**Background**

Families and gardeners need to move beach gear, shopping, tools or a small child over paving, grass and firm sand, where a pushchair or carrier bag fails. We want a four-wheeled hand wagon, pulled by a handle, with a flat floor and four removable walls. It will sell at a middle price, so cost matters, but it must last several summers outdoors. We plan 10,000 a year.

The maker works in welded steel tube, and also has a woodworking router and injection moulding. Tube benders there need a centreline radius of at least two tube diameters, and two diameters of straight tube for the clamp. Welding is by hand in jigs.

**Goals**

- Carry 100 kg spread over the floor.
- Load space at least 650 mm long, 280 mm wide at the floor and 190 mm deep.
- One adult pulls the full load on hard level ground with 50 N or less.
- The front steers at least 30° each way and ends at a firm stop.
- The handle stays up by itself when let go, and can also lie on the ground.
- The walls come off without tools and stow on the wagon.

**Constraints**

- At most 1,050 mm long and 700 mm wide, to pass doors and fit a car, and 1,100 mm high, with the handle up.
- Empty mass at most 22 kg.
- At least 80 mm of ground clearance between the wheels.
- Withstand a 300 N forward pull where the handle joins the wagon.
- Withstand 250 N pushed backwards on the grips of the resting handle.
- Any wall withstands 150 N pushed outwards at its top edge.
- Rain, sun, sand and salt air. No regular maintenance in a workshop.
- Parts that wear at the wheels must be common trade sizes.

**Design reasoning**

**What the loads come to**

With 1,000 N of cargo spread over the floor and about 160 N of wagon, each axle carries (1,000 + 160) / 2 = 580 N. The hard case is a stone under one front wheel, which then carries all 580 N at the side. That moment, not the even load, sizes the steering. Sand and salt call for sealed or coated steel and few sliding joints.

**Design decisions**

1. **Wheels outboard of the frame.** Under a frame 435 mm wide the track could be about 358 mm. With the load's centre 419 mm up, the wagon would tip at atan(179 / 419) = 23°. I set the track to 523 mm, which gives 32° with the wheels straight. Using the full 700 mm would allow a track of 613 mm and 36°, but it raises the one-wheel moment by 17 % and leaves nothing to spare in a doorway. Width comes to 610 mm over the axle caps.

2. **Air tyres, 3.00-4.** Small solid wheels sink in sand and give no springing. These tyres are 256 mm across, are the only springing, and are a trade size. They set the deck height: the rail's underside is at 273 mm, so the tyre tops pass 17 mm below it. The deck's top is then at 310 mm.

3. **Moulded rims on roller bearings.** At 40,000 rims a year a mould pays. PP-GF30 does not rust. The rim has a well 80 mm across: with one side of a bead in it, the loop needs (80 + 120) / 2 = 100 mm to pass the flange, and the bead is 101 mm. A plain plastic bore with friction 0.2 would add 1,160 × 0.2 × 10 / 128 = 18 N to the pull, too much of 50 N, so caged rollers run on the 20 mm axle.

4. **A closed loop of round tube, 25 × 1.2.** A folded sheet tray would need sheet-metal work, and this maker's trade is tube. The loop is two identical halves, bent at 55 mm radius. With all 1,000 N at the middle of one rail, between supports 587 mm apart, the moment is 147 Nm and the stress 147,000 / 510 = 288 MPa. S235 would yield, so the loop is S355.

5. **The whole front axle swivels on one kingpin.** Separate steered wheels need two pins, a track rod and its joints. The axle runs through its tube, so the pin cannot cross there; it stands 30 mm ahead, and the axle trails behind it when pulled.

6. **The kingpin is held at two heights.** A bent flat bar, 30 × 6 in S355, hangs from a cross member as a V. The pin is welded into its flat and, 60 mm higher, to a cross strip between its arms. The one-wheel moment is 580 × 0.2615 = 152 Nm. A 16 mm pin would see 152,000 / 402 = 378 MPa and yield; at 20 mm it is 152,000 / 785 = 193 MPa. Only the shank above the V is turned to 16 mm. If the strip takes the whole moment, the shank sees 152 × 42 / 54 = 118 Nm, hence 294 MPa.

7. **Two flanged acetal bushes in a 52 mm sleeve.** Their outer faces are 55 mm apart, which limits the rock of the axle. A stainless thrust washer lies between the upper flange and the V, so the bush does not run on paint. A collar and cotter pin hold the axle on when the front is lifted.

8. **A steering stop at the axle.** An upright tab, 45 mm wide, swings with the axle until its corner meets the V's edge at 33.7°. A web ties the tab to the sleeve.

9. **The handle leans instead of latching.** A catch is one more part to fill with sand. The bar pivots 60 mm ahead of the front rail and falls back against it. An 11° bend puts the grips 305 mm behind the pivot, so weight holds it there. At 250 N on the grips, 687 mm from the rail, the moment is 172 Nm. A 22 × 2 tube has 577 mm³, hence 298 MPa; a 1.5 mm wall would reach 370 MPa and yield. The bar is S355. Steering pushes the parked bar off the rail, and it could then drop on a child, so a rubber strap holds it: an O-ring, 160 × 5 mm, on two headed pegs under the front rail. One end is pulled off its peg, passed in front of the bar and hooked on again. With the pegs 260 mm apart, the loop is 518 mm round when slack, 561 mm on its pegs and at most about 610 mm round the bar, with the walls up or on full lock. That is 18 % of stretch.

10. **Walls on stakes.** Hinged walls need hinges and catches, which sand can jam. Each side has two 20 mm square stakes that drop into 25 × 2 square tubes with 1 mm of play. The rear legs serve as the rear sockets. All lean 14° outwards, which widens the box towards the top. The end boards slide down between glued strips, in 13 mm grooves for 12 mm plywood.

**How each family is made**

- Frame halves and pull bar: CNC bent. The halves keep 50 mm of straight at the short end for the clamp.
- Cross member, cross bar, sockets, legs, axle tubes, tongue, stakes, sleeves: sawn from stock tube, then notched, milled or drilled where needed.
- V, strip, braces, stop: flat bar, cut, then bent, drilled or bevelled where needed.
- Kingpin: bright bar, turned and cross drilled.
- Strap pegs: bright bar, turned.
- Weldments: MIG, then powder coat, with the kingpin's journal and the sleeve's bore masked. Closed tubes have 4 mm vents.
- Axles, collar and hinge spacer: zinc plated.
- Deck and end boards: routed. Sides and strips: ripped on the saw. All are 12 mm plywood, left bare.
- Rims and grips: injection moulded.
- Bought: tyres, tubes, bearings, axle caps, bushes, thrust washer, cotter pin, strap, plugs and fasteners.

**Order of assembly**

1. Weld frame, steering and handle in their jigs; ream the sleeve; coat.
2. Press in the bushes. Grease the kingpin; fit thrust washer, steering, collar and cotter pin.
3. Slide the axles through their tubes. Fit tyres, tubes and bearings to the rims. Add washers and wheels, and drive on the caps, which bottom on the axle ends and so set the end play.
4. Lay the deck over the four socket tops, which locate it.
5. Push on the grips and bolt the handle into the fork. The bolt clamps a spacer, and the hinge sleeve turns round it. Stretch the strap over its pegs.
6. Glue the strips to the sides, set rivet nuts and plugs in the stakes, and bolt the stakes on. Plug in the sides, then slide in the ends.

**Check against the brief**

- 100 kg: a rail sees 288 MPa with all of it at the middle of one side, and the kingpin 193 MPa in its journal and up to 294 MPa in its shank with the load spread and one wheel on a stone; the whole wagon is to be tested. With everything heaped over the front axle, the same stone gives (1,000 + 80) × 0.2615 = 282 Nm, 360 MPa in the journal and up to 545 MPa in the shank, past the pin's yield, so the load must be spread, and the instructions must say so.
- Load space: met, 724 mm long, 324 mm wide at the floor, about 218 mm deep at the sides.
- Pull of 50 N: to be tested.
- Steering: met, 33.7° each way.
- Handle: met. It rests by weight and swings 119° down to the ground. Steering while it is parked pushes it off the rail, and without its strap it can drop on a child. That the strap holds the parked bar, walls up or stowed, and stretches as it steers is to be tested before release. It works only when hooked on, so this hazard stays open: a holder that acts by itself must be worked out. Until then the instructions must say to strap the bar whenever it is parked. Let go on its way down the handle still falls, so they must also say to lower it by hand.
- Walls off without tools and stowed: met, they lie on the deck.
- Size: met, 928 × 610 mm. Height is 937 mm parked on the rail, 965 mm with the walls up, and 994 mm at the top of the swing.
- Mass: met, about 16.5 kg with light plywood of 450 kg/m³. A grade half as heavy again adds 2.5 kg over 11.1 litres.
- Ground clearance: met, 95 mm under the kingpin, less a few millimetres of tyre squash.
- 300 N forward pull: to be tested.
- 250 N on the resting handle: the bar holds at 298 MPa; front rail, V and welds are to be tested. With the walls up the bar leans on the front wall instead, with levers of 823 and 454 mm about the pivot: 250 × 823 / 454 × cos 18° = 431 N pushes its top back. That is 431 × 0.26 = 112 Nm, which the two rear stakes share as they bind in their sockets. A 20 × 1.2 stake has 506 mm³, hence 111 MPa; front wall and sockets are to be tested.
- 150 N on the walls: the sides' stakes see about 98 MPa with the push at one end of a side; their sockets are to be tested. At the ends, 150 × 0.26 = 39 Nm meets only about 11 Nm from the sides' own weight, so they rock up until the stakes nearest the push bind in their sockets. With 1 mm of play over 36 mm, the far stakes, 672 mm from the corner that the side rocks on, rise 672 / 36 = 19 mm of their 39. With the push at one corner a single stake takes 39,000 / 506 = 77 MPa. A child can fall out if the stakes work loose, so repeated leaning is to be tested.
- Trade sizes at the wheels: met for tyres, tubes, bearings and caps. The axles, on which the rollers run, are cut from 20 × 1.5 mm tube.
- Weather and upkeep: to be tested. Bare plywood and the kingpin's grease, which no seal protects, are the weak points: the plywood needs a weatherproof coat, edges included, and the sleeve a seal at each end. Whether the rims creep under 2 bar in hot sun is to be tested too.
- Price: not costed; parts, tools and welding time at 10,000 a year must be added up before release.

One more point is open: the V has no fore-and-aft brace. I estimate that a fully loaded run into a high kerb at 1 m/s brings it to yield. It needs a brace from its flat to the frame, or a heavier bar, which must be sized and then tested.

The model that follows shows the handle parked but not yet strapped: the strap lies on its pegs under the rail, as it does when the wagon is pulled.

design.py (build123d, millimetres) builds the pieces and their assembly, and ends with product, the parts list, where each made piece names the folder of its shop programs. Its other words: bodies: what moves as one, the first standing still; joins: how the copies of a body hold; joints: a tree, each at 0 in the pose drawn; after: joints that move first; holds_by: the pair that keeps a setting, or hand, or load; stops: copies that meet at the end of a range; rolls: how it runs on the floor; order: each copy with the way it comes from, and how far; show: about six seconds of the product at work; set: formed after fitting; along: threaded on before the wire is fixed; carries: the load of its use; yearly: how many are made in a year; spec: the ratings, loads, sizes and flows of such a product.

FILE: design.py
"""The front is -y."""
from math import acos, asin, atan2, cos, degrees, hypot, pi, radians, sin, sqrt, tan

from build123d import *


def sind(a): return sin(radians(a))
def cosd(a): return cos(radians(a))
def tand(a): return tan(radians(a))


# Stock: square tubes (width, height, wall, corner radius), round tubes (diameter, wall), flat bars (width, thickness)
SQUARE = 25
CHASSIS_TUBE = (SQUARE, SQUARE, 2, 3)  # takes the axles and the stakes with 1 of play
CROSS_TUBE = CROSS_W, CROSS_H, CROSS_WALL, CROSS_R = 30, 20, 2, 3
STAKE = 20
STAKE_TUBE = (STAKE, STAKE, 1.2, 2)
TONGUE_TUBE = TONGUE_W, TONGUE_H, TONGUE_WALL, TONGUE_R = 40, 20, 2, 3
RAIL_D, RAIL_WALL = 25, 1.2
BAR_D, BAR_WALL, CROSSBAR_WALL = 22, 2, 1.5
FLAT_W, FLAT_T, V_W = 25, 4, 30
HEAVY_T = 6  # for the V and the steering stop, which take a stone under one wheel and a hand on full lock
BRACE_W, BRACE_T = 15, 3
PLY, EASE = 12, 1.5
VENT_D = 4  # lets air out of closed tubes in welding and baking, and water out of the legs

# Wheels: 3.00-4 tyre on a 4 inch bead seat
TYRE_R, TYRE_W, CROWN_R, TYRE_WALL = 128, 77, 43, 4
TREAD_PITCHES, TREAD_ROW, TREAD_DEPTH, TREAD_GAP, LUG_L = 36, 13.5, 2.5, 1.6, 7  # flat-topped blocks
SEAT_R, SEAT_W, FLANGE_R, RIM_W, RIM_WALL, RIM_WEB = 50.8, 58, 60, 66, 4, 3  # 2 bar pushes each flange out with 3.2 kN
RIM_INNER, RIM_DRAFT, RIM_EDGE, BEAD_TIGHT = SEAT_R - RIM_WALL, 0.6, 2.5, 0.3
WELL_R, WELL_W, WELL_MOUTH = 40, 28, 40  # one side of a bead drops in here, so that the other passes the flange unstretched
WELL_INNER, WELL_STEP, WELL_DRAFT, WELL_FILLET = WELL_R - RIM_WALL, 2.5, 0.3, 2  # the dish follows the well at an even wall
HUB_R, HUB_L, RIBS, RIB_T, RIB_H = 20, RIM_W, 8, 2, 24
VALVE_R, VALVE_Z, VALVE_L, VALVE_D, VALVE_HOLE = 29, 8, 21, 8, 10  # bent valve TR87
BEARING_D, BEARING_L, BEARING_LIP, LEAD_IN, BORE_DRAFT = 32, 20, 1.5, 0.5, 0.6  # the seats are used as moulded
AXLE_D, AXLE_WALL, AXLE_CHAMFER, WASHER_T, END_PLAY = 20, 1.5, 0.8, 3, 0.5
CAP_D, CAP_H, CAP_GRIP = 38, 8.5, 6  # driven home on the axle's end, so the axle's length sets the end play
TRACK, REAR_Y, AXLE_Z = 523, 280, TYRE_R
HUB_END = HUB_L / 2 + BEARING_LIP
AXLE_TUBE_L = TRACK - 2 * (HUB_END + END_PLAY + WASHER_T)
CAP_X = TRACK / 2 + HUB_END + END_PLAY
AXLE_L = 2 * (CAP_X + CAP_GRIP)

# Frame and deck
RAIL_X, RAIL_Y, RAIL_BEND, DECK_Z = 205, 422, 55, 298
RAIL_Z, DECK_TOP = DECK_Z - RAIL_D / 2, DECK_Z + PLY
DECK_W, DECK_L, DECK_R, DECK_HOLE = 425, 850, 62, 38
SEAM_X = 100  # the loop's butt welds lie aside from where the handle leans
RAIL_VENT = 340  # near a corner, where the rail's stress is low
LEAN, SOCKET_Y, SOCKET_L, SOCKET_UP = 14, REAR_Y, 44, 14  # the rear legs are also the rear sockets
CROSS_L, CROSS_Y = 2 * RAIL_X - 10, -SOCKET_Y - (SQUARE + CROSS_W) / 2  # carries the V, and takes the sides' push off the front sockets
SOCKET_X, SOCKET_Z = RAIL_X - SQUARE * cosd(LEAN), RAIL_Z + SQUARE * sind(LEAN)
LEG_DOWN = (SOCKET_Z - AXLE_Z - SQUARE / 2) / cosd(LEAN)
HOLE_X = round(SOCKET_X + (DECK_Z + PLY / 2 - SOCKET_Z) * tand(LEAN))
BRACE_L, BRACE_UP = 105, 6
DRAIN_Z = 1 - LEG_DOWN  # just clear of the weld at the leg's foot

# Steering
V_Z, V_FLAT, V_ANGLE, V_BEND, V_FOOT, STRIP_Z = 166, 132, 45, 12, 26, 226
KINGPIN_D, KINGPIN_Y, TRAIL = 16, CROSS_Y, 30  # the V's feet lie flush under the cross member
FRONT_Y = KINGPIN_Y + TRAIL
JOURNAL_D, KINGPIN_HOLE = 20, 20.2  # the pin is thicker in the sleeve and the V, where it takes 150 Nm when one wheel lifts at full load
WELD_LAND, NECK_R, KINGPIN_CHAMFER = 6, 10, 1  # the journal rises through the V's weld and blends into the shank
NECK_L = sqrt(NECK_R ** 2 - (NECK_R - (JOURNAL_D - KINGPIN_D) / 2) ** 2)
SHANK_L = STRIP_Z - V_Z - HEAVY_T - WELD_LAND - NECK_L
V_RISE = RAIL_Z - CROSS_H / 2 - V_Z - HEAVY_T
STRIP_L = V_FLAT + (2 * (STRIP_Z - V_Z) + FLAT_T - HEAVY_T) / tand(V_ANGLE) - HEAVY_T / sind(V_ANGLE)
SLEEVE_D, SLEEVE_WALL, SLEEVE_L, SLEEVE_HOLE = 27, 2.5, 52, 27.2
BUSH_D, BUSH_BORE, BUSH_L, BUSH_FLANGE, BUSH_LIP = 23, 20.1, 15, 30, 1.5  # ISO 3547 flanged bush for a shaft of 20, in a reamed seat
SHIM_D, SHIM_BORE, SHIM_T = 28, 20.2, 1.5  # DIN 988: the upper bush turns on it, and not on the V's paint
SLEEVE_Z = V_Z - SHIM_T - BUSH_LIP - SLEEVE_L
COLLAR_D, COLLAR_WALL, COLLAR_L, COTTER_HOLE, LIFT_PLAY = 27, 3, 12, 4, 1.5
COTTER_Z = SLEEVE_Z - BUSH_LIP - LIFT_PLAY - COLLAR_L / 2
KINGPIN_TIP = 7
KINGPIN_L = STRIP_Z - COTTER_Z + KINGPIN_TIP
TAB_W, TAB_H, TAB_BACK = 45, 40, 33
WEB_L, WEB_H = TAB_BACK - SLEEVE_D / 2, 20  # ties the tab to the sleeve
LOCK = degrees(acos(V_W / 2 / hypot(TAB_W / 2, TAB_BACK)) - atan2(TAB_W / 2, TAB_BACK))  # the tab's corner meets the V
HINGE_Y, FORK_END, FORK_L, FORK_R, HINGE_HOLE = -482, 11, 22, 4, 8.5
TONGUE_Y = FRONT_Y - SQUARE / 2
TONGUE_L = TONGUE_Y - HINGE_Y + FORK_END

# Handle: it parks past its dead centre, against the frame; with the box put up it leans on the front board, 6 degrees earlier
EYE_D, EYE_WALL, EYE_BORE, EYE_L = 14, 1.5, 11.5, 34.8  # clears the fork's floor and cheeks with the coats on
SPACER_D, SPACER_WALL, SPACER_L = 11, 1.3, 35.6  # the bolt clamps the cheeks on it, and the sleeve turns round it
BAR_LOW, BAR_HIGH, BAR_KINK, BAR_BEND = 215, 622, 11, 110  # lengths to the corner of the bend
PINCH_L, PINCH_W, PINCH_RUN = 8, pi * (BAR_D - BAR_WALL) / 2 + BAR_WALL, 1.2 * BAR_D  # short run-out
BAR_VENT = 60
PARK = degrees(atan2(-RAIL_Y - HINGE_Y, RAIL_Z - AXLE_Z) - asin((RAIL_D + BAR_D) / 2 / hypot(RAIL_Y + HINGE_Y, RAIL_Z - AXLE_Z)))
GRIP_D, GRIP_L, GRIP_BORE, GRIP_END, GRIP_HOLE, GRIP_GAP = 28, 100, 20.4, 3, 8, 37  # as moulded: the bar stretches the bore by 8 %
RIDGES, RIDGE_PITCH, RIDGE_H, GROOVES, GROOVE_PITCH = 4, 22, 4, 18, 4
THUMB_GROOVES, THUMB_PITCH, THUMB_Z = 4, 3, 11.5
CROSSBAR_L = GRIP_GAP + 2 * (GRIP_L - GRIP_END)
PEG_X, PEG_D, PEG_L, PEG_HEAD, PEG_HEAD_T = 130, 8, 13, 16, 3  # under the front rail, clear of its seam and of the tyres on full lock
STRAP_T = 5  # an O-ring of 160 bore, stretched over the pegs

# Boards: the stakes drop into the sockets, and the end boards slide down between the strips
SIDE_L, SIDE_H, STRIP_W, GROOVE_W = 785, 225, 18, 13
STAKE_L, STAKE_OUT, BOLTS_X, BOLT_HOLE = 240, 42, (35, 178), 6.6
NUT_HOLE, NUT_HEAD, NUT_L, NUT_THREAD, WASHER_M6 = 9, 10, 12, 8, 1.6  # M6 rivet nuts, flush in the stake's wall
BRADS_X = (30, 190)
END_W = round(2 * (SOCKET_X + (DECK_TOP - SOCKET_Z) * tand(LEAN) - (STAKE / 2 + PLY) / cosd(LEAN)) - 1)
END_H, END_ARCH, END_R, SLOT_L, SLOT_W, SLOT_DOWN = 220, 40, 3, 120, 30, 53
SAG = 1  # the stakes' play lets each side lean so much further, and the end boards' taper follows it
END_TOP = END_W + 2 * END_H * tand(LEAN + SAG)
STACK_X, STACK_Y, STACK_TURN, END_Y = -90, 5, 1, 200  # where the boards lie when stowed

UP = (Align.CENTER, Align.CENTER, Align.MIN)


def square_tube(stock, start, end, plane=Plane.XY):
    w, h, wall, r = stock
    with BuildPart() as tube:
        with BuildSketch(plane.offset(start)):
            RectangleRounded(w, h, r)
            RectangleRounded(w - 2 * wall, h - 2 * wall, r - wall, mode=Mode.SUBTRACT)
        extrude(amount=end - start)
    return tube.part


def round_tube(d, wall, start, end):
    with BuildPart() as tube:
        with BuildSketch(Plane.XY.offset(start)):
            Circle(d / 2)
            Circle(d / 2 - wall, mode=Mode.SUBTRACT)
        extrude(amount=end - start)
    return tube.part


def mitred_flat(length, depth, width, mitre):
    """A bar along x, longest at the top, with both ends mitred."""
    with BuildPart() as bar:
        with BuildSketch(Plane.XZ):
            Trapezoid(length + depth * tand(mitre), depth, 90 - mitre, rotation=180)
        extrude(amount=width / 2, both=True)
    return bar.part


def make_frame_half():
    with BuildPart() as half:
        with BuildLine() as path:
            FilletPolyline((-SEAM_X, -RAIL_Y), (RAIL_X, -RAIL_Y), (RAIL_X, RAIL_Y), (SEAM_X, RAIL_Y), radius=RAIL_BEND)
        with BuildSketch(Plane.YZ.offset(-SEAM_X)), Locations((-RAIL_Y, 0)):
            Circle(RAIL_D / 2)
            Circle(RAIL_D / 2 - RAIL_WALL, mode=Mode.SUBTRACT)
        sweep(path=path.line)
        with Locations((RAIL_X, RAIL_VENT, -RAIL_D)):
            Cylinder(VENT_D / 2, RAIL_D, align=UP, mode=Mode.SUBTRACT)
    return half.part


def make_cross_member():
    with BuildPart() as member:
        add(square_tube(CROSS_TUBE, -CROSS_L / 2, CROSS_L / 2, Plane.YZ))
        with Locations((-RAIL_X, 0, 0), (RAIL_X, 0, 0)):
            Cylinder(RAIL_D / 2, 2 * CROSS_W, rotation=(90, 0, 0), mode=Mode.SUBTRACT)
        with Locations(Plane.XZ):
            Cylinder(VENT_D / 2, CROSS_W, align=UP, mode=Mode.SUBTRACT)
    return member.part


def make_socket():
    return square_tube(CHASSIS_TUBE, SOCKET_UP - SOCKET_L, SOCKET_UP)


def make_leg():
    with BuildPart() as leg:
        add(square_tube(CHASSIS_TUBE, -LEG_DOWN - SQUARE, SOCKET_UP))
        split(bisect_by=Plane((0, 0, -LEG_DOWN), z_dir=(-sind(LEAN), 0, cosd(LEAN))))
        with Locations(Plane.YZ * Pos(0, DRAIN_Z, -SQUARE)):
            Cylinder(VENT_D / 2, SQUARE, align=UP, mode=Mode.SUBTRACT)
    return leg.part


def make_brace():
    return mitred_flat(BRACE_L, BRACE_W, BRACE_T, 45)


def make_axle_tube():
    return square_tube(CHASSIS_TUBE, -AXLE_TUBE_L / 2, AXLE_TUBE_L / 2, Plane.YZ)


def make_v_support():
    knee = V_FLAT / 2 + V_RISE / tand(V_ANGLE)
    right = [(V_FLAT / 2, 0), (knee, V_RISE), (knee + V_FOOT, V_RISE)]
    with BuildPart() as support:
        with BuildLine(Plane.XZ) as path:
            FilletPolyline(*[(-x, z) for x, z in right[::-1]], *right, radius=V_BEND)
        with BuildSketch(Plane.YZ.offset(-knee - V_FOOT)), Locations((0, V_RISE)):
            Rectangle(V_W, HEAVY_T)
        sweep(path=path.line)
        Hole(KINGPIN_HOLE / 2)
    return support.part


def make_cross_strip():
    return mitred_flat(STRIP_L, FLAT_T, FLAT_W, 90 - V_ANGLE)


def make_kingpin():
    shank, journal, neck = KINGPIN_D / 2, JOURNAL_D / 2, KINGPIN_L - SHANK_L
    with BuildPart() as pin:
        with BuildSketch(Plane.XZ):
            with BuildLine():
                Polyline((journal, neck - NECK_L), (journal, 0), (0, 0), (0, KINGPIN_L), (shank, KINGPIN_L), (shank, neck))
                TangentArc((shank, neck), (journal, neck - NECK_L), tangent=(0, -1))
            make_face()
        revolve()
        chamfer(pin.edges().sort_by(Axis.Z)[0], KINGPIN_CHAMFER)
        with Locations(Plane.YZ * Pos(0, KINGPIN_TIP)):
            Hole(COTTER_HOLE / 2)
    return pin.part


def make_tongue():
    """From the axle tube at y = 0 forward to the fork."""
    with BuildPart() as tongue:
        add(square_tube(TONGUE_TUBE, 0, TONGUE_L, Plane.XZ))
        with Locations((0, KINGPIN_Y - TONGUE_Y)):
            Hole(SLEEVE_HOLE / 2)
        with BuildSketch(Plane.XY.offset(TONGUE_H / 2)), Locations((0, -TONGUE_L)):
            RectangleRounded(TONGUE_W - 2 * TONGUE_WALL, 2 * FORK_L, FORK_R)
        extrude(amount=-TONGUE_R, mode=Mode.SUBTRACT)
        with Locations(Plane.YZ * Pos(HINGE_Y - TONGUE_Y, 0)):
            Hole(HINGE_HOLE / 2)
    return tongue.part


def make_steering_sleeve():
    return round_tube(SLEEVE_D, (SLEEVE_D - BUSH_D) / 2, 0, SLEEVE_L)


def make_stop_tab():
    with BuildPart() as tab:
        Box(TAB_W, HEAVY_T, TAB_H)
    return tab.part


def make_stop_web():
    with BuildPart() as web:
        Box(HEAVY_T, WEB_L, WEB_H)
    return web.part


def make_bush():
    seat = BUSH_D / 2 + 0.04  # a press fit in the sleeve
    with BuildPart() as bush:
        Cylinder(BUSH_FLANGE / 2, BUSH_LIP, align=UP)
        Cylinder(seat, BUSH_L, rotation=(180, 0, 0), align=UP)
        Hole(BUSH_BORE / 2)
    return bush.part


def make_collar():
    with BuildPart() as collar:
        add(round_tube(COLLAR_D, COLLAR_WALL, -COLLAR_L / 2, COLLAR_L / 2))
        with Locations(Plane.YZ, Plane.XZ):
            Hole(COTTER_HOLE / 2)
    return collar.part


def make_cotter_pin():  # ISO 1234 4 x 36, its legs spread; the split shank is drawn solid
    d, reach = 3.7, COLLAR_D / 2 + 0.3
    with BuildPart() as pin:
        Cylinder(d / 2, 2 * reach + d, rotation=(0, 90, 0))
        with Locations((-reach - 3.5, 0, 0)):
            Torus(2.5, 1, rotation=(90, 0, 0))
        with Locations(*[Location((reach + 1, 0, 0), (0, 0, a)) for a in (-95, 95)]):
            Box(6, 1.6, 3, align=(Align.MIN, Align.CENTER, Align.CENTER))
    return pin.part


def make_axle():
    with BuildPart() as axle:
        add(round_tube(AXLE_D, AXLE_WALL, -AXLE_L / 2, AXLE_L / 2))
        chamfer(axle.edges().filter_by(GeomType.CIRCLE).group_by(SortBy.RADIUS)[-1], AXLE_CHAMFER)
    return axle.part


def well_section():
    with BuildSketch() as section:
        Polygon((WELL_R, -WELL_W / 2), (SEAT_R, -WELL_MOUTH / 2), (SEAT_R, WELL_MOUTH / 2), (WELL_R, WELL_W / 2), align=None)
        fillet(section.vertices().group_by(Axis.X)[0], WELL_FILLET)
    return section.sketch


def make_rim():
    web, bore, face = RIM_WEB / 2, BEARING_D / 2, HUB_L / 2
    with BuildPart() as rim:
        with BuildSketch(Plane.XZ) as section:
            Polygon((SEAT_R, 0), (SEAT_R, SEAT_W / 2), (FLANGE_R, SEAT_W / 2 + RIM_DRAFT), (FLANGE_R, face), (RIM_INNER + RIM_DRAFT, face),
                    (RIM_INNER, WELL_MOUTH / 2 + WELL_STEP), (WELL_INNER + WELL_DRAFT, WELL_W / 2 + WELL_STEP), (WELL_INNER, web),
                    (HUB_R + RIM_DRAFT, web), (HUB_R, face), (bore + LEAD_IN, face), (bore, face - LEAD_IN),
                    (bore - (face - LEAD_IN) * tand(BORE_DRAFT), 0), align=None)
            fillet(section.vertices().group_by(Axis.Y)[-1].sort_by(Axis.X)[-2:], RIM_EDGE)
            fillet(section.vertices().sort_by_distance((SEAT_R, SEAT_W / 2))[0], 1.5)
            fillet(section.vertices().filter_by(lambda v: abs(v.Y - web) < 0.01), 1)
            fillet(section.vertices().filter_by_position(Axis.Y, WELL_W / 2, WELL_MOUTH / 2 + WELL_STEP), WELL_FILLET + RIM_WALL)
        revolve()
        with BuildSketch(), PolarLocations((HUB_R + RIM_INNER) / 2, RIBS, 180 / RIBS):
            Rectangle(RIM_INNER - HUB_R + RIM_WALL, RIB_T)
        extrude(amount=RIB_H, taper=0.6)
        mirror(about=Plane.XY)
        with BuildSketch(Plane.XZ):
            add(well_section())
        revolve(mode=Mode.SUBTRACT)
        with Locations(Plane.YZ * Pos(0, VALVE_Z, WELL_R)):
            Cylinder(VALVE_HOLE / 2, 4 * RIM_WALL, mode=Mode.SUBTRACT)
    return rim.part


def tyre_section(inset):
    """The casing's outline, so far inside its outer skin."""
    r, bead = CROWN_R - TREAD_DEPTH - inset, SEAT_W / 2 - 1.5 * inset
    shoulder = (TYRE_R - CROWN_R + r * cosd(62), r * sind(62))
    wall = [shoulder, (88, TYRE_W / 2 - inset), (FLANGE_R + 0.5, bead)]
    with BuildSketch() as section:
        with BuildLine():
            ThreePointArc((shoulder[0], -shoulder[1]), (TYRE_R - CROWN_R + r, 0), shoulder)
            for side in (1, -1):
                ThreePointArc(*[(x, side * z) for x, z in wall])
            Polyline((FLANGE_R + 0.5, bead), (SEAT_R - BEAD_TIGHT, bead), (SEAT_R - BEAD_TIGHT, -bead), (FLANGE_R + 0.5, -bead))
        make_face()
    return section.sketch


def make_tyre():
    with BuildPart() as blocks:  # one pitch of the diamond tread
        for row in range(-4, 5):
            a = row * TREAD_ROW
            r = TYRE_R - CROWN_R * (1 - cosd(a))
            long, wide = pi * r / TREAD_PITCHES - TREAD_GAP, CROWN_R * radians(TREAD_ROW) - TREAD_GAP
            top = Plane((r, 0, CROWN_R * sind(a)), (0, 1, 0), (cosd(a), 0, sind(a))).offset(-0.4)
            with BuildSketch(Plane(Rot(0, 0, row % 2 * 180 / TREAD_PITCHES) * top.location)):
                if abs(row) < 4:
                    Polygon((long, 0), (0, wide), (-long, 0), (0, -wide), align=None)
                else:  # square-ended lugs on the shoulders
                    Polygon((long, 0), (long, LUG_L), (-long, LUG_L), (-long, 0), (0, -wide), rotation=180 * (row < 0), align=None)
            extrude(amount=-TREAD_DEPTH - 1.5)
    with BuildPart() as tyre:
        with BuildSketch(Plane.XZ):
            add(tyre_section(0))
            with GridLocations(4, TYRE_W - 0.6, 2, 2), Locations((97, 0)):
                Circle(1)  # sidewall rings
            add(tyre_section(TYRE_WALL), mode=Mode.SUBTRACT)
        revolve()
        with PolarLocations(0, TREAD_PITCHES), Locations(Rot(0, 0, 2)):
            add(blocks.part)
    return tyre.part


def make_inner_tube():
    with BuildPart() as tube:
        with BuildSketch(Plane.XZ):
            add(tyre_section(TYRE_WALL))
            add(well_section())
            offset(amount=-1, mode=Mode.SUBTRACT)
        revolve()
        with BuildLine(Plane.XZ) as stem:
            FilletPolyline((WELL_R + 0.5, VALVE_Z), (VALVE_R, VALVE_Z), (VALVE_R, VALVE_L), radius=6)
        with BuildSketch(Plane.YZ.offset(WELL_R + 0.5)), Locations((0, VALVE_Z)):
            Circle(VALVE_D / 2)
        sweep(path=stem.line)
        with Locations((VALVE_R, 0, VALVE_L)):
            Cylinder(5, 10, align=UP)
        fillet(tube.edges().filter_by(lambda e: e.geom_type == GeomType.CIRCLE and abs(e.radius - 5) < 0.01).sort_by(Axis.Z)[-1], 2.5)
    return tube.part


def make_roller_bearing():  # caged rollers in a flanged housing, running on the axle
    seat = BEARING_D / 2 + 0.04  # its drafted housing has crush ribs, 0.25 high as sold, which are drawn as the hub flattens them
    with BuildPart() as bearing:
        Cylinder(HUB_R - 1, BEARING_LIP, align=UP)
        Cone(seat, seat - BEARING_L * tand(BORE_DRAFT), BEARING_L, rotation=(180, 0, 0), align=UP)
        Hole(AXLE_D / 2 + 0.15)
    return bearing.part


def make_axle_cap():  # spring washer under a dome, for a shaft of 20; its teeth are drawn as a ring
    with BuildPart() as cap:
        with BuildSketch(Plane.XZ):
            with BuildLine():
                Polyline((0, CAP_H), (0, CAP_H - 0.5), (AXLE_D / 2 - 2, CAP_GRIP), (AXLE_D / 2 + 1, CAP_GRIP), (AXLE_D / 2 + 2, 1),
                         (AXLE_D / 2 - 0.02, 1), (AXLE_D / 2 - 0.02, 0), (CAP_D / 2, 0), (CAP_D / 2, 2.5))
                TangentArc((0, CAP_H), (CAP_D / 2, 2.5), tangent=(1, 0))
            make_face()
        revolve()
    return cap.part


BAR_CORNER = Vector(0, 0, EYE_D / 2 + BAR_LOW)

BAR_WAY = Vector(0, sind(BAR_KINK), cosd(BAR_KINK))
BAR_TOP = BAR_CORNER + BAR_WAY * BAR_HIGH
TEE = BAR_TOP + BAR_WAY * BAR_D / 2


def make_pull_bar():
    """The hinge is at the origin. Both ends are pressed flat for welding."""
    ends = [Plane.XY.offset(EYE_D / 2), Plane(BAR_TOP, (1, 0, 0), -BAR_WAY)]
    foot, head = [end.offset(PINCH_L + PINCH_RUN) for end in ends]
    with BuildPart() as bar:
        with BuildLine() as path:
            FilletPolyline(foot.origin, BAR_CORNER, head.origin, radius=BAR_BEND)
        with BuildSketch(foot):
            Circle(BAR_D / 2)
            Circle(BAR_D / 2 - BAR_WALL, mode=Mode.SUBTRACT)
        sweep(path=path.line)
        with Locations(*ends):
            add(pinched_end())
        with Locations(Plane.XZ * Pos(0, EYE_D / 2 + BAR_VENT, -BAR_D)):
            Cylinder(VENT_D / 2, BAR_D, align=UP, mode=Mode.SUBTRACT)
    return bar.part

def pinched_end():
    with BuildPart() as end:
        for wall, gap, mode in ((0, 2 * BAR_WALL, Mode.ADD), (BAR_WALL, 0.1, Mode.SUBTRACT)):
            with BuildSketch(Plane.XY.offset(PINCH_L)):
                SlotOverall(PINCH_W - 2 * wall, gap)
            with BuildSketch(Plane.XY.offset(PINCH_L + PINCH_RUN)):
                Circle(BAR_D / 2 - wall)
            loft(mode=mode)
        with BuildSketch():
            SlotOverall(PINCH_W, 2 * BAR_WALL)
        extrude(amount=PINCH_L)
    return end.part


def make_hinge_sleeve():
    return round_tube(EYE_D, (EYE_D - EYE_BORE) / 2, -EYE_L / 2, EYE_L / 2)


def make_hinge_spacer():
    return round_tube(SPACER_D, SPACER_WALL, -SPACER_L / 2, SPACER_L / 2)


def make_cross_bar():
    return round_tube(BAR_D, CROSSBAR_WALL, -CROSSBAR_L / 2, CROSSBAR_L / 2)


def make_grip():
    """Along z from its mouth, the finger ridges toward +x."""
    r, drop = GRIP_D / 2, RIDGE_H + 1.5
    with BuildPart() as grip:
        Cylinder(r, GRIP_L, align=UP)
        fillet(grip.edges().sort_by(Axis.Z)[-1], GRIP_END)
        with BuildSketch(Plane.YZ), Locations((r, GRIP_L / 2)):  # ribbed patch for the palm
            Rectangle(0.3, GROOVES * GROOVE_PITCH)
            with GridLocations(0, GROOVE_PITCH, 1, GROOVES):
                RegularPolygon(0.8, 4)
        revolve(revolution_arc=180, mode=Mode.SUBTRACT)
        with BuildSketch(Plane.YZ), Locations((-r, THUMB_Z)), GridLocations(0, THUMB_PITCH, 1, THUMB_GROOVES):  # ribs for the thumb
            RegularPolygon(0.6, 4)
        revolve(revolution_arc=180, mode=Mode.SUBTRACT)
        with BuildSketch(Plane.XZ), Locations(*[(drop, GRIP_L - 9 - k * RIDGE_PITCH) for k in range(RIDGES)]):
            add(ridge_section(r + RIDGE_H - drop))
        revolve(axis=Axis((drop, 0, 0), (0, 0, 1)))
        Cylinder(GRIP_BORE / 2, GRIP_L - GRIP_END, align=UP, mode=Mode.SUBTRACT)
        Hole(GRIP_HOLE / 2)
    return grip.part


def ridge_section(r):
    with BuildSketch() as ridge:
        Polygon((0, -8), (r - 5, -8), (r + 0.5, 0), (r - 5, 8), (0, 8), align=None)
        fillet(ridge.vertices().sort_by(Axis.X)[-1], 2.5)
    return ridge.sketch


def make_strap_peg():
    """Its head is at the bottom, and its top is welded to the rail."""
    with BuildPart() as peg:
        Cylinder(PEG_HEAD / 2, PEG_HEAD_T, align=UP)
        fillet(peg.edges().filter_by(GeomType.CIRCLE), 1)
        Cylinder(PEG_D / 2, PEG_L, align=UP)
    return peg.part


def make_strap():  # as it lies on its pegs while the handle is in use; to hold the parked bar, one end is passed in front of it
    r = (PEG_D + STRAP_T) / 2 + 0.05  # drawn just clear of the pegs' shanks, with its weight on their heads
    with BuildPart() as strap:
        with BuildLine() as path:
            Line((0, -r), (PEG_X, -r))
            ThreePointArc((PEG_X, -r), (PEG_X + r, 0), (PEG_X, r))
            Line((PEG_X, r), (0, r))
        with BuildSketch(Plane.YZ), Locations((-r, 0)):
            Circle(STRAP_T / 2)
        sweep(path=path.line)
        mirror(about=Plane.YZ)
    return strap.part


def make_deck():
    with BuildPart() as deck:
        with BuildSketch():
            RectangleRounded(DECK_W, DECK_L, DECK_R)
        extrude(amount=PLY)
        fillet(deck.edges().group_by(Axis.Z)[-1], EASE)
        with GridLocations(2 * HOLE_X, 2 * SOCKET_Y, 2, 2):
            Hole(DECK_HOLE / 2)
    return deck.part


# Across a side, from the lower edge of its outer face (z = 0). The bevel stands flat on the deck.
SIDE_SECTION = [(0, 0), (SIDE_H - EASE, 0), (SIDE_H, EASE), (SIDE_H, PLY - EASE), (SIDE_H - EASE, PLY), (-PLY * tand(LEAN), PLY)]
BOLTS = [(x, y) for y in (-SOCKET_Y, SOCKET_Y) for x in BOLTS_X]
STRIPS_Y = [side * ((SIDE_L - STRIP_W) / 2 - k * (STRIP_W + GROOVE_W)) for side in (-1, 1) for k in (0, 1)]


def make_side_board():
    with BuildPart() as board:
        with BuildSketch(Plane.XZ):
            Polygon(*SIDE_SECTION, align=None)
        extrude(amount=SIDE_L / 2, both=True)
        with Locations(*BOLTS):
            Hole(BOLT_HOLE / 2)
    return board.part


def make_groove_strip():
    with BuildPart() as strip:
        with BuildSketch(Plane.XZ):
            Polygon((-PLY * tand(LEAN), PLY), (SIDE_H - EASE, PLY), (SIDE_H - EASE, 2 * PLY), (-2 * PLY * tand(LEAN), 2 * PLY), align=None)
        extrude(amount=STRIP_W / 2, both=True)
    return strip.part


def make_stake():
    with BuildPart() as stake:
        add(square_tube(STAKE_TUBE, -STAKE_OUT, STAKE_L - STAKE_OUT, Plane.YZ))
        with Locations(*[(x, 0, STAKE / 2) for x in BOLTS_X]):
            CounterSinkHole(NUT_HOLE / 2, NUT_HEAD / 2, STAKE / 2, counter_sink_angle=90)
    return stake.part


def make_end_board():
    with BuildPart() as board:
        with BuildSketch() as outline:
            with BuildLine():
                Polyline((-END_TOP / 2, END_H), (-END_W / 2, 0), (END_W / 2, 0), (END_TOP / 2, END_H))
                ThreePointArc((END_TOP / 2, END_H), (0, END_H + END_ARCH), (-END_TOP / 2, END_H))
            make_face()
            fillet(outline.vertices(), END_R)
            with Locations((0, END_H + END_ARCH - SLOT_DOWN)):
                SlotOverall(SLOT_L, SLOT_W, mode=Mode.SUBTRACT)
        extrude(amount=PLY)
        fillet(board.edges().filter_by(Plane.XY), EASE)
    return board.part


def make_screw(d, length, head_d, head_h, key):  # ISO 7380
    with BuildPart() as screw:
        Cylinder(head_d / 2, head_h, align=UP)
        fillet(screw.edges().sort_by(Axis.Z)[-1], head_h - 0.6)
        Cylinder(d / 2, length, rotation=(180, 0, 0), align=UP)
        with BuildSketch(Plane.XY.offset(head_h)):
            RegularPolygon(key / 2, 6, major_radius=False)
        extrude(amount=-head_h * 0.6, mode=Mode.SUBTRACT)
    return screw.part


def make_bolt(d, length, flats, head_h):  # ISO 4017
    with BuildPart() as bolt:
        with BuildSketch():
            RegularPolygon(flats / 2, 6, major_radius=False)
        extrude(amount=head_h)
        Cylinder(d / 2, length, rotation=(180, 0, 0), align=UP)
    return bolt.part


def make_lock_nut(d, flats, height, insert):  # ISO 7040
    with BuildPart() as nut:
        with BuildSketch():
            RegularPolygon(flats / 2, 6, major_radius=False)
        extrude(amount=height)
        Cylinder(flats / 2 - 0.5, height + insert, align=UP)
        Hole(d / 2)
    return nut.part


def make_rivet_nut():  # as set: its knurled shank has folded out behind the stake's wall
    r, head, wall, thread = NUT_HOLE / 2, NUT_HEAD / 2, STAKE_TUBE[2], NUT_THREAD - NUT_L
    with BuildPart() as nut:
        with BuildSketch(Plane.XZ):
            Polygon((head, 0), (r, r - head), (r, -wall), (r + 1.5, -wall), (r + 1.5, -wall - 1.5), (r, -wall - 1.5), (r, -NUT_L),
                    (3, -NUT_L), (3, thread), (r - 0.8, thread), (r - 0.8, 0), align=None)
        revolve()
    return nut.part


def make_tube_plug():  # covers the stake's sawn top
    _, _, wall, r = STAKE_TUBE
    rib = STAKE - 2 * wall + 0.04  # its ribs, 18.6 across as sold, are drawn as they fold in the tube
    with BuildPart() as plug:
        with BuildSketch():
            RectangleRounded(STAKE, STAKE, r)
        extrude(amount=3)
        Box(rib - 3, rib - 3, 11, rotation=(180, 0, 0), align=UP)
        with BuildSketch(*[Plane.XY.offset(z) for z in (-4, -7, -10)]):
            RectangleRounded(rib, rib, r - wall)
        extrude(amount=1)
    return plug.part


def make_brad():
    with BuildPart() as brad:
        Cylinder(0.6, 20, rotation=(180, 0, 0), align=UP)
        Cylinder(0.9, 1, rotation=(180, 0, 0), align=UP)
    return brad.part


if __name__ == "__main__":
    half, socket, leg, brace, axle_tube = make_frame_half(), make_socket(), make_leg(), make_brace(), make_axle_tube()
    rim, tyre, inner_tube, bearing, cap, axle = make_rim(), make_tyre(), make_inner_tube(), make_roller_bearing(), make_axle_cap(), make_axle()
    side, strip, stake, end, bush, grip = make_side_board(), make_groove_strip(), make_stake(), make_end_board(), make_bush(), make_grip()
    bolt, nut, plug, brad, peg = make_bolt(6, 25, 10, 4), make_rivet_nut(), make_tube_plug(), make_brad(), make_strap_peg()
    washer, small_washer, flip = round_tube(37, 8, 0, WASHER_T), round_tube(12, 2.8, 0, WASHER_M6), Rot(180, 0, 0)

    def leaning(s, y): return Pos(s * SOCKET_X, y, SOCKET_Z) * Rot(0, s * LEAN, 0) * Rot(0, 0, 90 - 90 * s)
    def outward(s, x, y): return Pos(s * x, y, AXLE_Z) * Rot(0, s * 90, 0)

    corners = [(s, y) for y in (FRONT_Y, REAR_Y) for s in (-1, 1)]
    wheels = [outward(s, TRACK / 2, y) * Rot(0, 0, valve) for (s, y), valve in zip(corners, (-100, 0, -25, 0))]
    brace_in = BRACE_L * cosd(45) / 2
    braces = [Pos(s * SOCKET_X, SOCKET_Y - SQUARE / 2, SOCKET_Z) * Rot(0, s * LEAN, 0) * Pos(s * (SQUARE - BRACE_T) / 2, -brace_in, BRACE_UP - brace_in)
              * Rot(135, 0, 0) * Rot(0, 0, 90) for s in (-1, 1)]
    kingpin = Pos(0, KINGPIN_Y, 0)
    handle = Pos(0, HINGE_Y, AXLE_Z) * Rot(-PARK, 0, 0)
    tee = handle * Pos(TEE) * Rot(-BAR_KINK, 0, 0)
    stack = Pos(STACK_X, STACK_Y, DECK_TOP) * Rot(0, 0, STACK_TURN)
    sides = [stack * Pos(0, 0, 3 * PLY) * flip, stack * Pos(0, STAKE + 1, 3 * PLY + STAKE)]
    ends = [stack * Pos(END_H, END_Y) * Rot(0, 0, 90), stack * Pos(0, END_Y - (END_W + END_TOP) / 2 - 1) * Rot(0, 0, -90)]
    stakes = [place * Pos(0, y, -STAKE / 2) for place in sides for y in (-SOCKET_Y, SOCKET_Y)]
    bolts = [place * Pos(x, y) for place in sides for x, y in BOLTS]

    assembly = Compound(children=[
        *[Pos(0, 0, RAIL_Z) * Rot(0, 0, a) * half for a in (180, 0)],  # Frame half
        Pos(0, CROSS_Y, RAIL_Z) * make_cross_member(),  # Cross member
        *[leaning(s, -SOCKET_Y) * socket for s in (-1, 1)],  # Socket
        *[leaning(s, SOCKET_Y) * leg for s in (-1, 1)],  # Leg
        *[place * brace for place in braces],  # Brace
        *[Pos(s * PEG_X, -RAIL_Y, RAIL_Z - RAIL_D / 2 - PEG_L) * peg for s in (-1, 1)],  # Strap peg
        *[Pos(0, y, AXLE_Z) * axle_tube for y in (FRONT_Y, REAR_Y)],  # Axle tube
        kingpin * Pos(0, 0, V_Z + HEAVY_T / 2) * make_v_support(),  # V support
        kingpin * Pos(0, 0, STRIP_Z + FLAT_T / 2) * make_cross_strip(),  # Cross strip
        kingpin * Pos(0, 0, STRIP_Z - KINGPIN_L) * Rot(0, 0, -45) * make_kingpin(),  # Kingpin
        Pos(0, TONGUE_Y, AXLE_Z) * make_tongue(),  # Tongue
        kingpin * Pos(0, 0, SLEEVE_Z) * make_steering_sleeve(),  # Steering sleeve
        kingpin * Pos(0, TAB_BACK + HEAVY_T / 2, AXLE_Z + (SQUARE + TAB_H) / 2) * make_stop_tab(),  # Stop tab
        kingpin * Pos(0, TAB_BACK - WEB_L / 2, AXLE_Z + (SQUARE + WEB_H) / 2) * make_stop_web(),  # Stop web
        *[kingpin * place * bush for place in (Pos(0, 0, SLEEVE_Z + SLEEVE_L), Pos(0, 0, SLEEVE_Z) * flip)],  # Bush
        kingpin * Pos(0, 0, V_Z) * round_tube(SHIM_D, (SHIM_D - SHIM_BORE) / 2, -SHIM_T, 0),  # Thrust washer
        kingpin * Pos(0, 0, COTTER_Z) * Rot(0, 0, -45) * make_collar(),  # Collar
        kingpin * Pos(0, 0, COTTER_Z) * Rot(0, 0, -45) * make_cotter_pin(),  # Cotter pin
        *[outward(1, 0, y) * axle for y in (FRONT_Y, REAR_Y)],  # Axle
        *[outward(s, AXLE_TUBE_L / 2, y) * washer for s, y in corners],  # Wheel washer
        *[place * rim for place in wheels],  # Rim
        *[place * tyre for place in wheels],  # Tyre
        *[place * inner_tube for place in wheels],  # Inner tube
        *[place * turn * Pos(0, 0, HUB_L / 2) * bearing for place in wheels for turn in (Rot(), flip)],  # Roller bearing
        *[outward(s, CAP_X, y) * cap for s, y in corners],  # Axle cap
        handle * make_pull_bar(),  # Pull bar
        handle * Rot(0, 90, 0) * make_hinge_sleeve(),  # Hinge sleeve
        outward(1, 0, HINGE_Y) * make_hinge_spacer(),  # Hinge spacer
        tee * Rot(0, 90, 0) * make_cross_bar(),  # Cross bar
        *[tee * Rot(0, 0, a) * Rot(0, 90, 0) * Pos(0, 0, GRIP_GAP / 2) * grip for a in (180, 0)],  # Grip
        outward(1, TONGUE_W / 2, HINGE_Y) * make_screw(8, 55, 14, 4.4, 5),  # Hinge bolt
        outward(-1, TONGUE_W / 2, HINGE_Y) * round_tube(16, 3.8, 0, 1.6),  # Hinge washer
        outward(-1, TONGUE_W / 2 + 1.6, HINGE_Y) * make_lock_nut(8, 13, 6.8, 2.4),  # Hinge nut
        Pos(0, -RAIL_Y, RAIL_Z - RAIL_D / 2 - PEG_L + PEG_HEAD_T + STRAP_T / 2) * make_strap(),  # Strap
        Pos(0, 0, DECK_Z) * make_deck(),  # Deck
        *[place * end for place in ends],  # End board
        *[place * side for place in sides],  # Side board
        *[place * Pos(0, y) * strip for place in sides for y in STRIPS_Y],  # Groove strip
        *[place * Pos(x, y, 2 * PLY) * brad for place in sides for y in STRIPS_Y for x in BRADS_X],  # Brad
        *[place * stake for place in stakes],  # Stake
        *[place * Pos(STAKE_L - STAKE_OUT, 0) * Rot(0, 90, 0) * plug for place in stakes],  # Tube plug
        *[place * Pos(0, 0, PLY) * small_washer for place in bolts],  # Stake washer
        *[place * Pos(0, 0, PLY + WASHER_M6) * bolt for place in bolts],  # Stake bolt
        *[place * nut for place in bolts],  # Stake nut
    ])


def copies(name, first, last=None): return [f"{name}-{n}" for n in range(first, (last or first) + 1)]
def put(names, way=(0, 0, 1), travel=60): return {"put": [names] if isinstance(names, str) else names, "from": list(way), "travel": travel}
def joined(how, piece, *others): return [[piece, other, how] for other in others]


def wheel_steps(n, s):  # each bead drops into the well and is levered over the flange, the limp tube between them, which is then inflated
    return {"group": f"wheel {n}", "steps": [
        put(f"Rim-{n}"), put(f"Tyre-{n}", (s, 0, 0), 100), put(f"Inner tube-{n}", (s, 0, 0), 100),
        put(f"Roller bearing-{2 * n - 1}", (s, 0, 0)), put(f"Roller bearing-{2 * n}", (-s, 0, 0))]}


def stake_steps(n, up):
    return [{"group": f"stake {n}", "steps": [put(f"Stake-{n}"), put(copies("Stake nut", 2 * n - 1, 2 * n), (0, 0, up)),
                                              put(f"Tube plug-{n}", (cosd(STACK_TURN), sind(STACK_TURN), 0))]}, put(f"@stake {n}", (0, 0, -up))]


def side_steps(n, up):
    four = 4 * n - 3, 4 * n
    return {"group": f"side {n}", "steps": [
        put(f"Side board-{n}"), put(copies("Groove strip", *four), (0, 0, up)), put(copies("Brad", 8 * n - 7, 8 * n), (0, 0, up)),
        *stake_steps(2 * n - 1, up), *stake_steps(2 * n, up), put(copies("Stake washer", *four), (0, 0, up)), put(copies("Stake bolt", *four), (0, 0, up))]}


STEEL, STRONG_STEEL, BLUE = "mild steel S235", "structural steel S355", "#12289a paint"
MILD = ["Socket", "Leg", "Brace", "Axle tube", "Cross strip", "Steering sleeve", "Cross bar", "Strap peg"]
STRONG = ["Frame half", "Cross member", "V support", "Kingpin", "Tongue", "Stop tab", "Stop web", "Pull bar", "Hinge sleeve", "Stake"]
MADE = [*[(name, STEEL, BLUE) for name in MILD], *[(name, STRONG_STEEL, BLUE) for name in STRONG],
        *[(name, STEEL, "zinc steel") for name in ("Axle", "Collar")], ("Hinge spacer", STRONG_STEEL, "zinc steel"),
        *[(name, "plywood", "#e6e1d5 plywood") for name in ("Deck", "Side board", "End board", "Groove strip")],
        ("Rim", "PP-GF30", "#1630a8 plastic"), ("Grip", "TPE", "#1630a8 plastic")]  # both stabilised against sunlight
WHEELS = [(1, -1, "front right", FRONT_Y), (2, 1, "front left", FRONT_Y), (3, -1, "rear right", REAR_Y), (4, 1, "rear left", REAR_Y)]
DOWN, FRONT, LEFT, RIGHT = (0, 0, -1), (0, -1, 0), (1, 0, 0), (-1, 0, 0)  # as the wagon travels
DROP = PARK + degrees(atan2(TEE.Y, TEE.Z) + acos((GRIP_D / 2 - AXLE_Z) / TEE.length))  # the grips then lie on the ground

product = {
    "name": "Pull wagon",
    "yearly": 10000,
    "pieces": {
        **{name: {"folder": name.lower().replace(" ", "_"), "material": material, "finish": finish} for name, material, finish in MADE},
        "Tyre": {"bought": "pneumatic tyre 3.00-4, diamond tread, 2 bar", "material": "rubber NR", "finish": "black rubber", "grams": 450},
        "Inner tube": {"bought": "inner tube 3.00-4 with bent valve TR87 and cap", "material": "rubber", "finish": "black rubber", "grams": 110},
        "Roller bearing": {"bought": "wheel roller bearing 20 x 32 x 20, flanged plastic housing with crush ribs", "material": "PA6", "finish": "black plastic", "grams": 20},
        "Axle cap": {"bought": "push-on axle cap 20 (toothed spring clip with dome)", "material": "stainless spring steel 301", "finish": "chrome", "grams": 10},
        "Wheel washer": {"bought": "ISO7089 M20"},
        "Bush": {"bought": "flanged plastic plain bush 20 x 23 x 16.5, flange 30 x 1.5", "material": "acetal (POM)", "finish": "grey plastic", "grams": 3},
        "Thrust washer": {"bought": "shim washer DIN 988 20 x 28 x 1.5", "material": "stainless steel 304", "finish": "stainless steel", "grams": 4},
        "Cotter pin": {"bought": "cotter pin ISO 1234 4 x 36", "material": STEEL, "finish": "zinc steel", "grams": 3, "set": True},
        "Hinge bolt": {"bought": "ISO7380 M8x55", "finish": "zinc steel"},
        "Hinge washer": {"bought": "ISO7089 M8"},
        "Hinge nut": {"bought": "ISO7040 M8"},
        "Strap": {"bought": "O-ring 160 x 5, EPDM", "material": "rubber", "finish": "black rubber", "grams": 12},
        "Stake bolt": {"bought": "ISO4017 M6x25", "finish": "#e0d010 zinc steel"},  # yellow passivated, with a locking patch
        "Stake washer": {"bought": "ISO7089 M6", "finish": "#e0d010 zinc steel"},
        "Stake nut": {"bought": "blind rivet nut M6, knurled, small countersunk head", "material": "cold-heading steel C10C", "finish": "zinc steel", "grams": 3,
                      "set": True, "threads": [{"male": False, "d": 6, "pitch": 1, "from": [0, 0, NUT_THREAD - NUT_L], "to": [0, 0, -NUT_L]}]},
        "Tube plug": {"bought": "ribbed tube plug 20 x 20", "material": "LDPE", "finish": "black plastic", "grams": 2},
        "Brad": {"bought": "nail 1.2 x 20, lost head", "material": "stainless steel 304", "finish": "stainless steel", "grams": 0.2},
    },
    "bodies": {  # axles and washers are captive but free to turn, and stand with the body that holds them
        "frame": ["Frame half-1"],
        "steering": ["Axle tube-1", "Tongue-1", "Steering sleeve-1", "Stop tab-1", "Stop web-1", "Axle-1", "Hinge spacer-1", "Hinge bolt-1",
                     "Hinge washer-1", "Hinge nut-1", *copies("Bush", 1, 2), *copies("Wheel washer", 1, 2), *copies("Axle cap", 1, 2)],
        "handle": ["Pull bar-1", "Hinge sleeve-1", "Cross bar-1", *copies("Grip", 1, 2)],
        **{name: [f"Rim-{n}", f"Tyre-{n}", f"Inner tube-{n}", *copies("Roller bearing", 2 * n - 1, 2 * n)] for n, _, name, _ in WHEELS},
    },

    "joins": [  # all welds are MIG, made in jigs before the powder coat; their beads are not drawn
        *joined("weld", "Frame half-1", "Frame half-2"),  # ground flush for the deck and the handle
        *[join for n in (1, 2) for join in (
            *joined("weld", f"Frame half-{n}", "Cross member-1", f"Socket-{n}", f"Leg-{n}", f"Brace-{n}", f"Strap peg-{n}"),
            *joined("rests", "Strap-1", f"Strap peg-{n}"),
            *joined("weld", f"Leg-{n}", "Axle tube-2", f"Brace-{n}"), *joined("weld", f"Socket-{n}", "Cross member-1"),
            *joined("press", f"Grip-{n}", "Cross bar-1"), *joined("press", f"Bush-{n}", "Steering sleeve-1"),
            *joined("glue", f"Side board-{n}", *copies("Groove strip", 4 * n - 3, 4 * n)),  # waterproof glue
            # Only the stowed stack is listed. In use the stakes stand in the sockets, whose tops locate the deck, and the ends in the grooves
            *joined("rests", "Deck-1", f"Frame half-{n}"), *joined("rests", f"End board-{n}", "Deck-1"),
            *joined("rests", f"Stake-{n + 2}", "Side board-1"))],
        *joined("rests", "Groove strip-2", "End board-1"), *joined("rests", "Groove strip-4", "End board-2"),
        *joined("weld", "V support-1", "Cross member-1", "Cross strip-1", "Kingpin-1"),  # a fillet of 4 round the pin, on top only, makes good the hole
        *joined("weld", "Kingpin-1", "Cross strip-1"), *joined("weld", "Stop web-1", "Axle tube-1", "Steering sleeve-1", "Stop tab-1"),
        *joined("weld", "Axle tube-1", "Tongue-1", "Stop tab-1"), *joined("weld", "Tongue-1", "Steering sleeve-1"),
        *joined("weld", "Pull bar-1", "Hinge sleeve-1", "Cross bar-1"),
        *[join for n in (1, 2, 3, 4) for join in (
            *joined("press", f"Rim-{n}", f"Tyre-{n}", f"Inner tube-{n}"),  # it is the air that presses tube and beads on to the rim
            *joined("press", f"Rim-{n}", *copies("Roller bearing", 2 * n - 1, 2 * n)), *joined("press", f"Tube plug-{n}", f"Stake-{n}"),
            *joined("clamp", f"Axle cap-{n}", f"Axle-{(n + 1) // 2}"))],
        *[[f"Stake nut-{n}", f"Stake-{(n + 1) // 2}", "stake"] for n in range(1, 9)],
    ],
    "joints": [
        {"name": "steer", "type": "hinge", "on": "frame", "moves": "steering", "at": [0, KINGPIN_Y, V_Z], "axis": [0, 0, 1],
         "range": [-LOCK, LOCK], "after": {"lower": 50}},  # the strap is no catch, it stretches: steering pushes a parked handle off the frame
        {"name": "lower", "type": "hinge", "on": "steering", "moves": "handle", "at": [0, HINGE_Y, AXLE_Z], "axis": [1, 0, 0],
         "range": [0, DROP], "holds_by": "hand"},
        *[{"name": name, "type": "hinge", "on": "steering" if y == FRONT_Y else "frame", "moves": name, "at": [s * TRACK / 2, y, AXLE_Z],
           "axis": [1, 0, 0]} for _, s, name, y in WHEELS],
    ],
    "stops": [*[{"joint": "steer", "at": a, "between": ["Stop tab-1", "V support-1"]} for a in (-LOCK, LOCK)],
              {"joint": "lower", "at": 0, "between": ["Pull bar-1", "Frame half-2"]}],
    "rolls": {"along": FRONT, "wheels": [[name, f"Tyre-{n}"] for n, _, name, _ in WHEELS]},

    "order": [  # frame, steering and handle are each welded and powder-coated before a bush, pin or grip goes on
        put("Frame half-1"), put("Cross member-1", LEFT), put("Frame half-2", LEFT), put(copies("Socket", 1, 2)),
        put("Leg-1", LEFT), put("Leg-2", RIGHT), put("Axle tube-2", DOWN), put("Brace-1", LEFT), put("Brace-2", RIGHT),
        put(copies("Strap peg", 1, 2), DOWN),
        {"group": "support", "steps": [put("V support-1"), put("Cross strip-1"), put("Kingpin-1", DOWN, 150)]}, put("@support", DOWN),
        {"group": "steering", "steps": [put("Axle tube-1"), put("Tongue-1", FRONT), put("Steering sleeve-1"), put("Stop web-1"),
                                        put("Stop tab-1"), put("Bush-1"), put("Bush-2", DOWN)]},
        put("Thrust washer-1", DOWN, 120), put("@steering", DOWN, 120), put("Collar-1", DOWN), put("Cotter pin-1", (-1, 1, 0), 40),
        put(copies("Axle", 1, 2), LEFT, 620),
        *[step for n, s, _, _ in WHEELS for step in (
            wheel_steps(n, s), put(f"Wheel washer-{n}", (s, 0, 0), 100), put(f"@wheel {n}", (s, 0, 0), 100), put(f"Axle cap-{n}", (s, 0, 0), 20))],
        put("Deck-1"),
        {"group": "handle", "steps": [put("Pull bar-1"), put("Hinge sleeve-1", DOWN), put("Cross bar-1"),
                                      put("Grip-1", RIGHT, 110), put("Grip-2", LEFT, 110), put("Hinge spacer-1", LEFT)]},
        put("@handle", FRONT), put("Hinge bolt-1", LEFT), put("Hinge washer-1", RIGHT), put("Hinge nut-1", RIGHT),
        put("Strap-1", DOWN),  # stretched over the heads of its pegs
        put(copies("End board", 1, 2)), side_steps(1, -1), put("@side 1"), side_steps(2, 1), put("@side 2"),
    ],
    "show": [{"move": {"lower": 50}, "seconds": 1}, {"move": {"roll": 500}, "seconds": 1.5}, {"move": {"steer": 30}, "seconds": 0.8},
             {"move": {"steer": -30}, "seconds": 1.2}, {"move": {"steer": 0}, "seconds": 0.7}, {"move": {"lower": 0}, "seconds": 1}],
    "carries": [{"on": ["Deck-1"], "newtons": 1000}],
    "spec": {"size": [945, 610, 970], "grams": 16500,
             "loads": [{"on": "Tongue-1", "newtons": 300, "way": FRONT, "at": [0, HINGE_Y, AXLE_Z]}]},
}
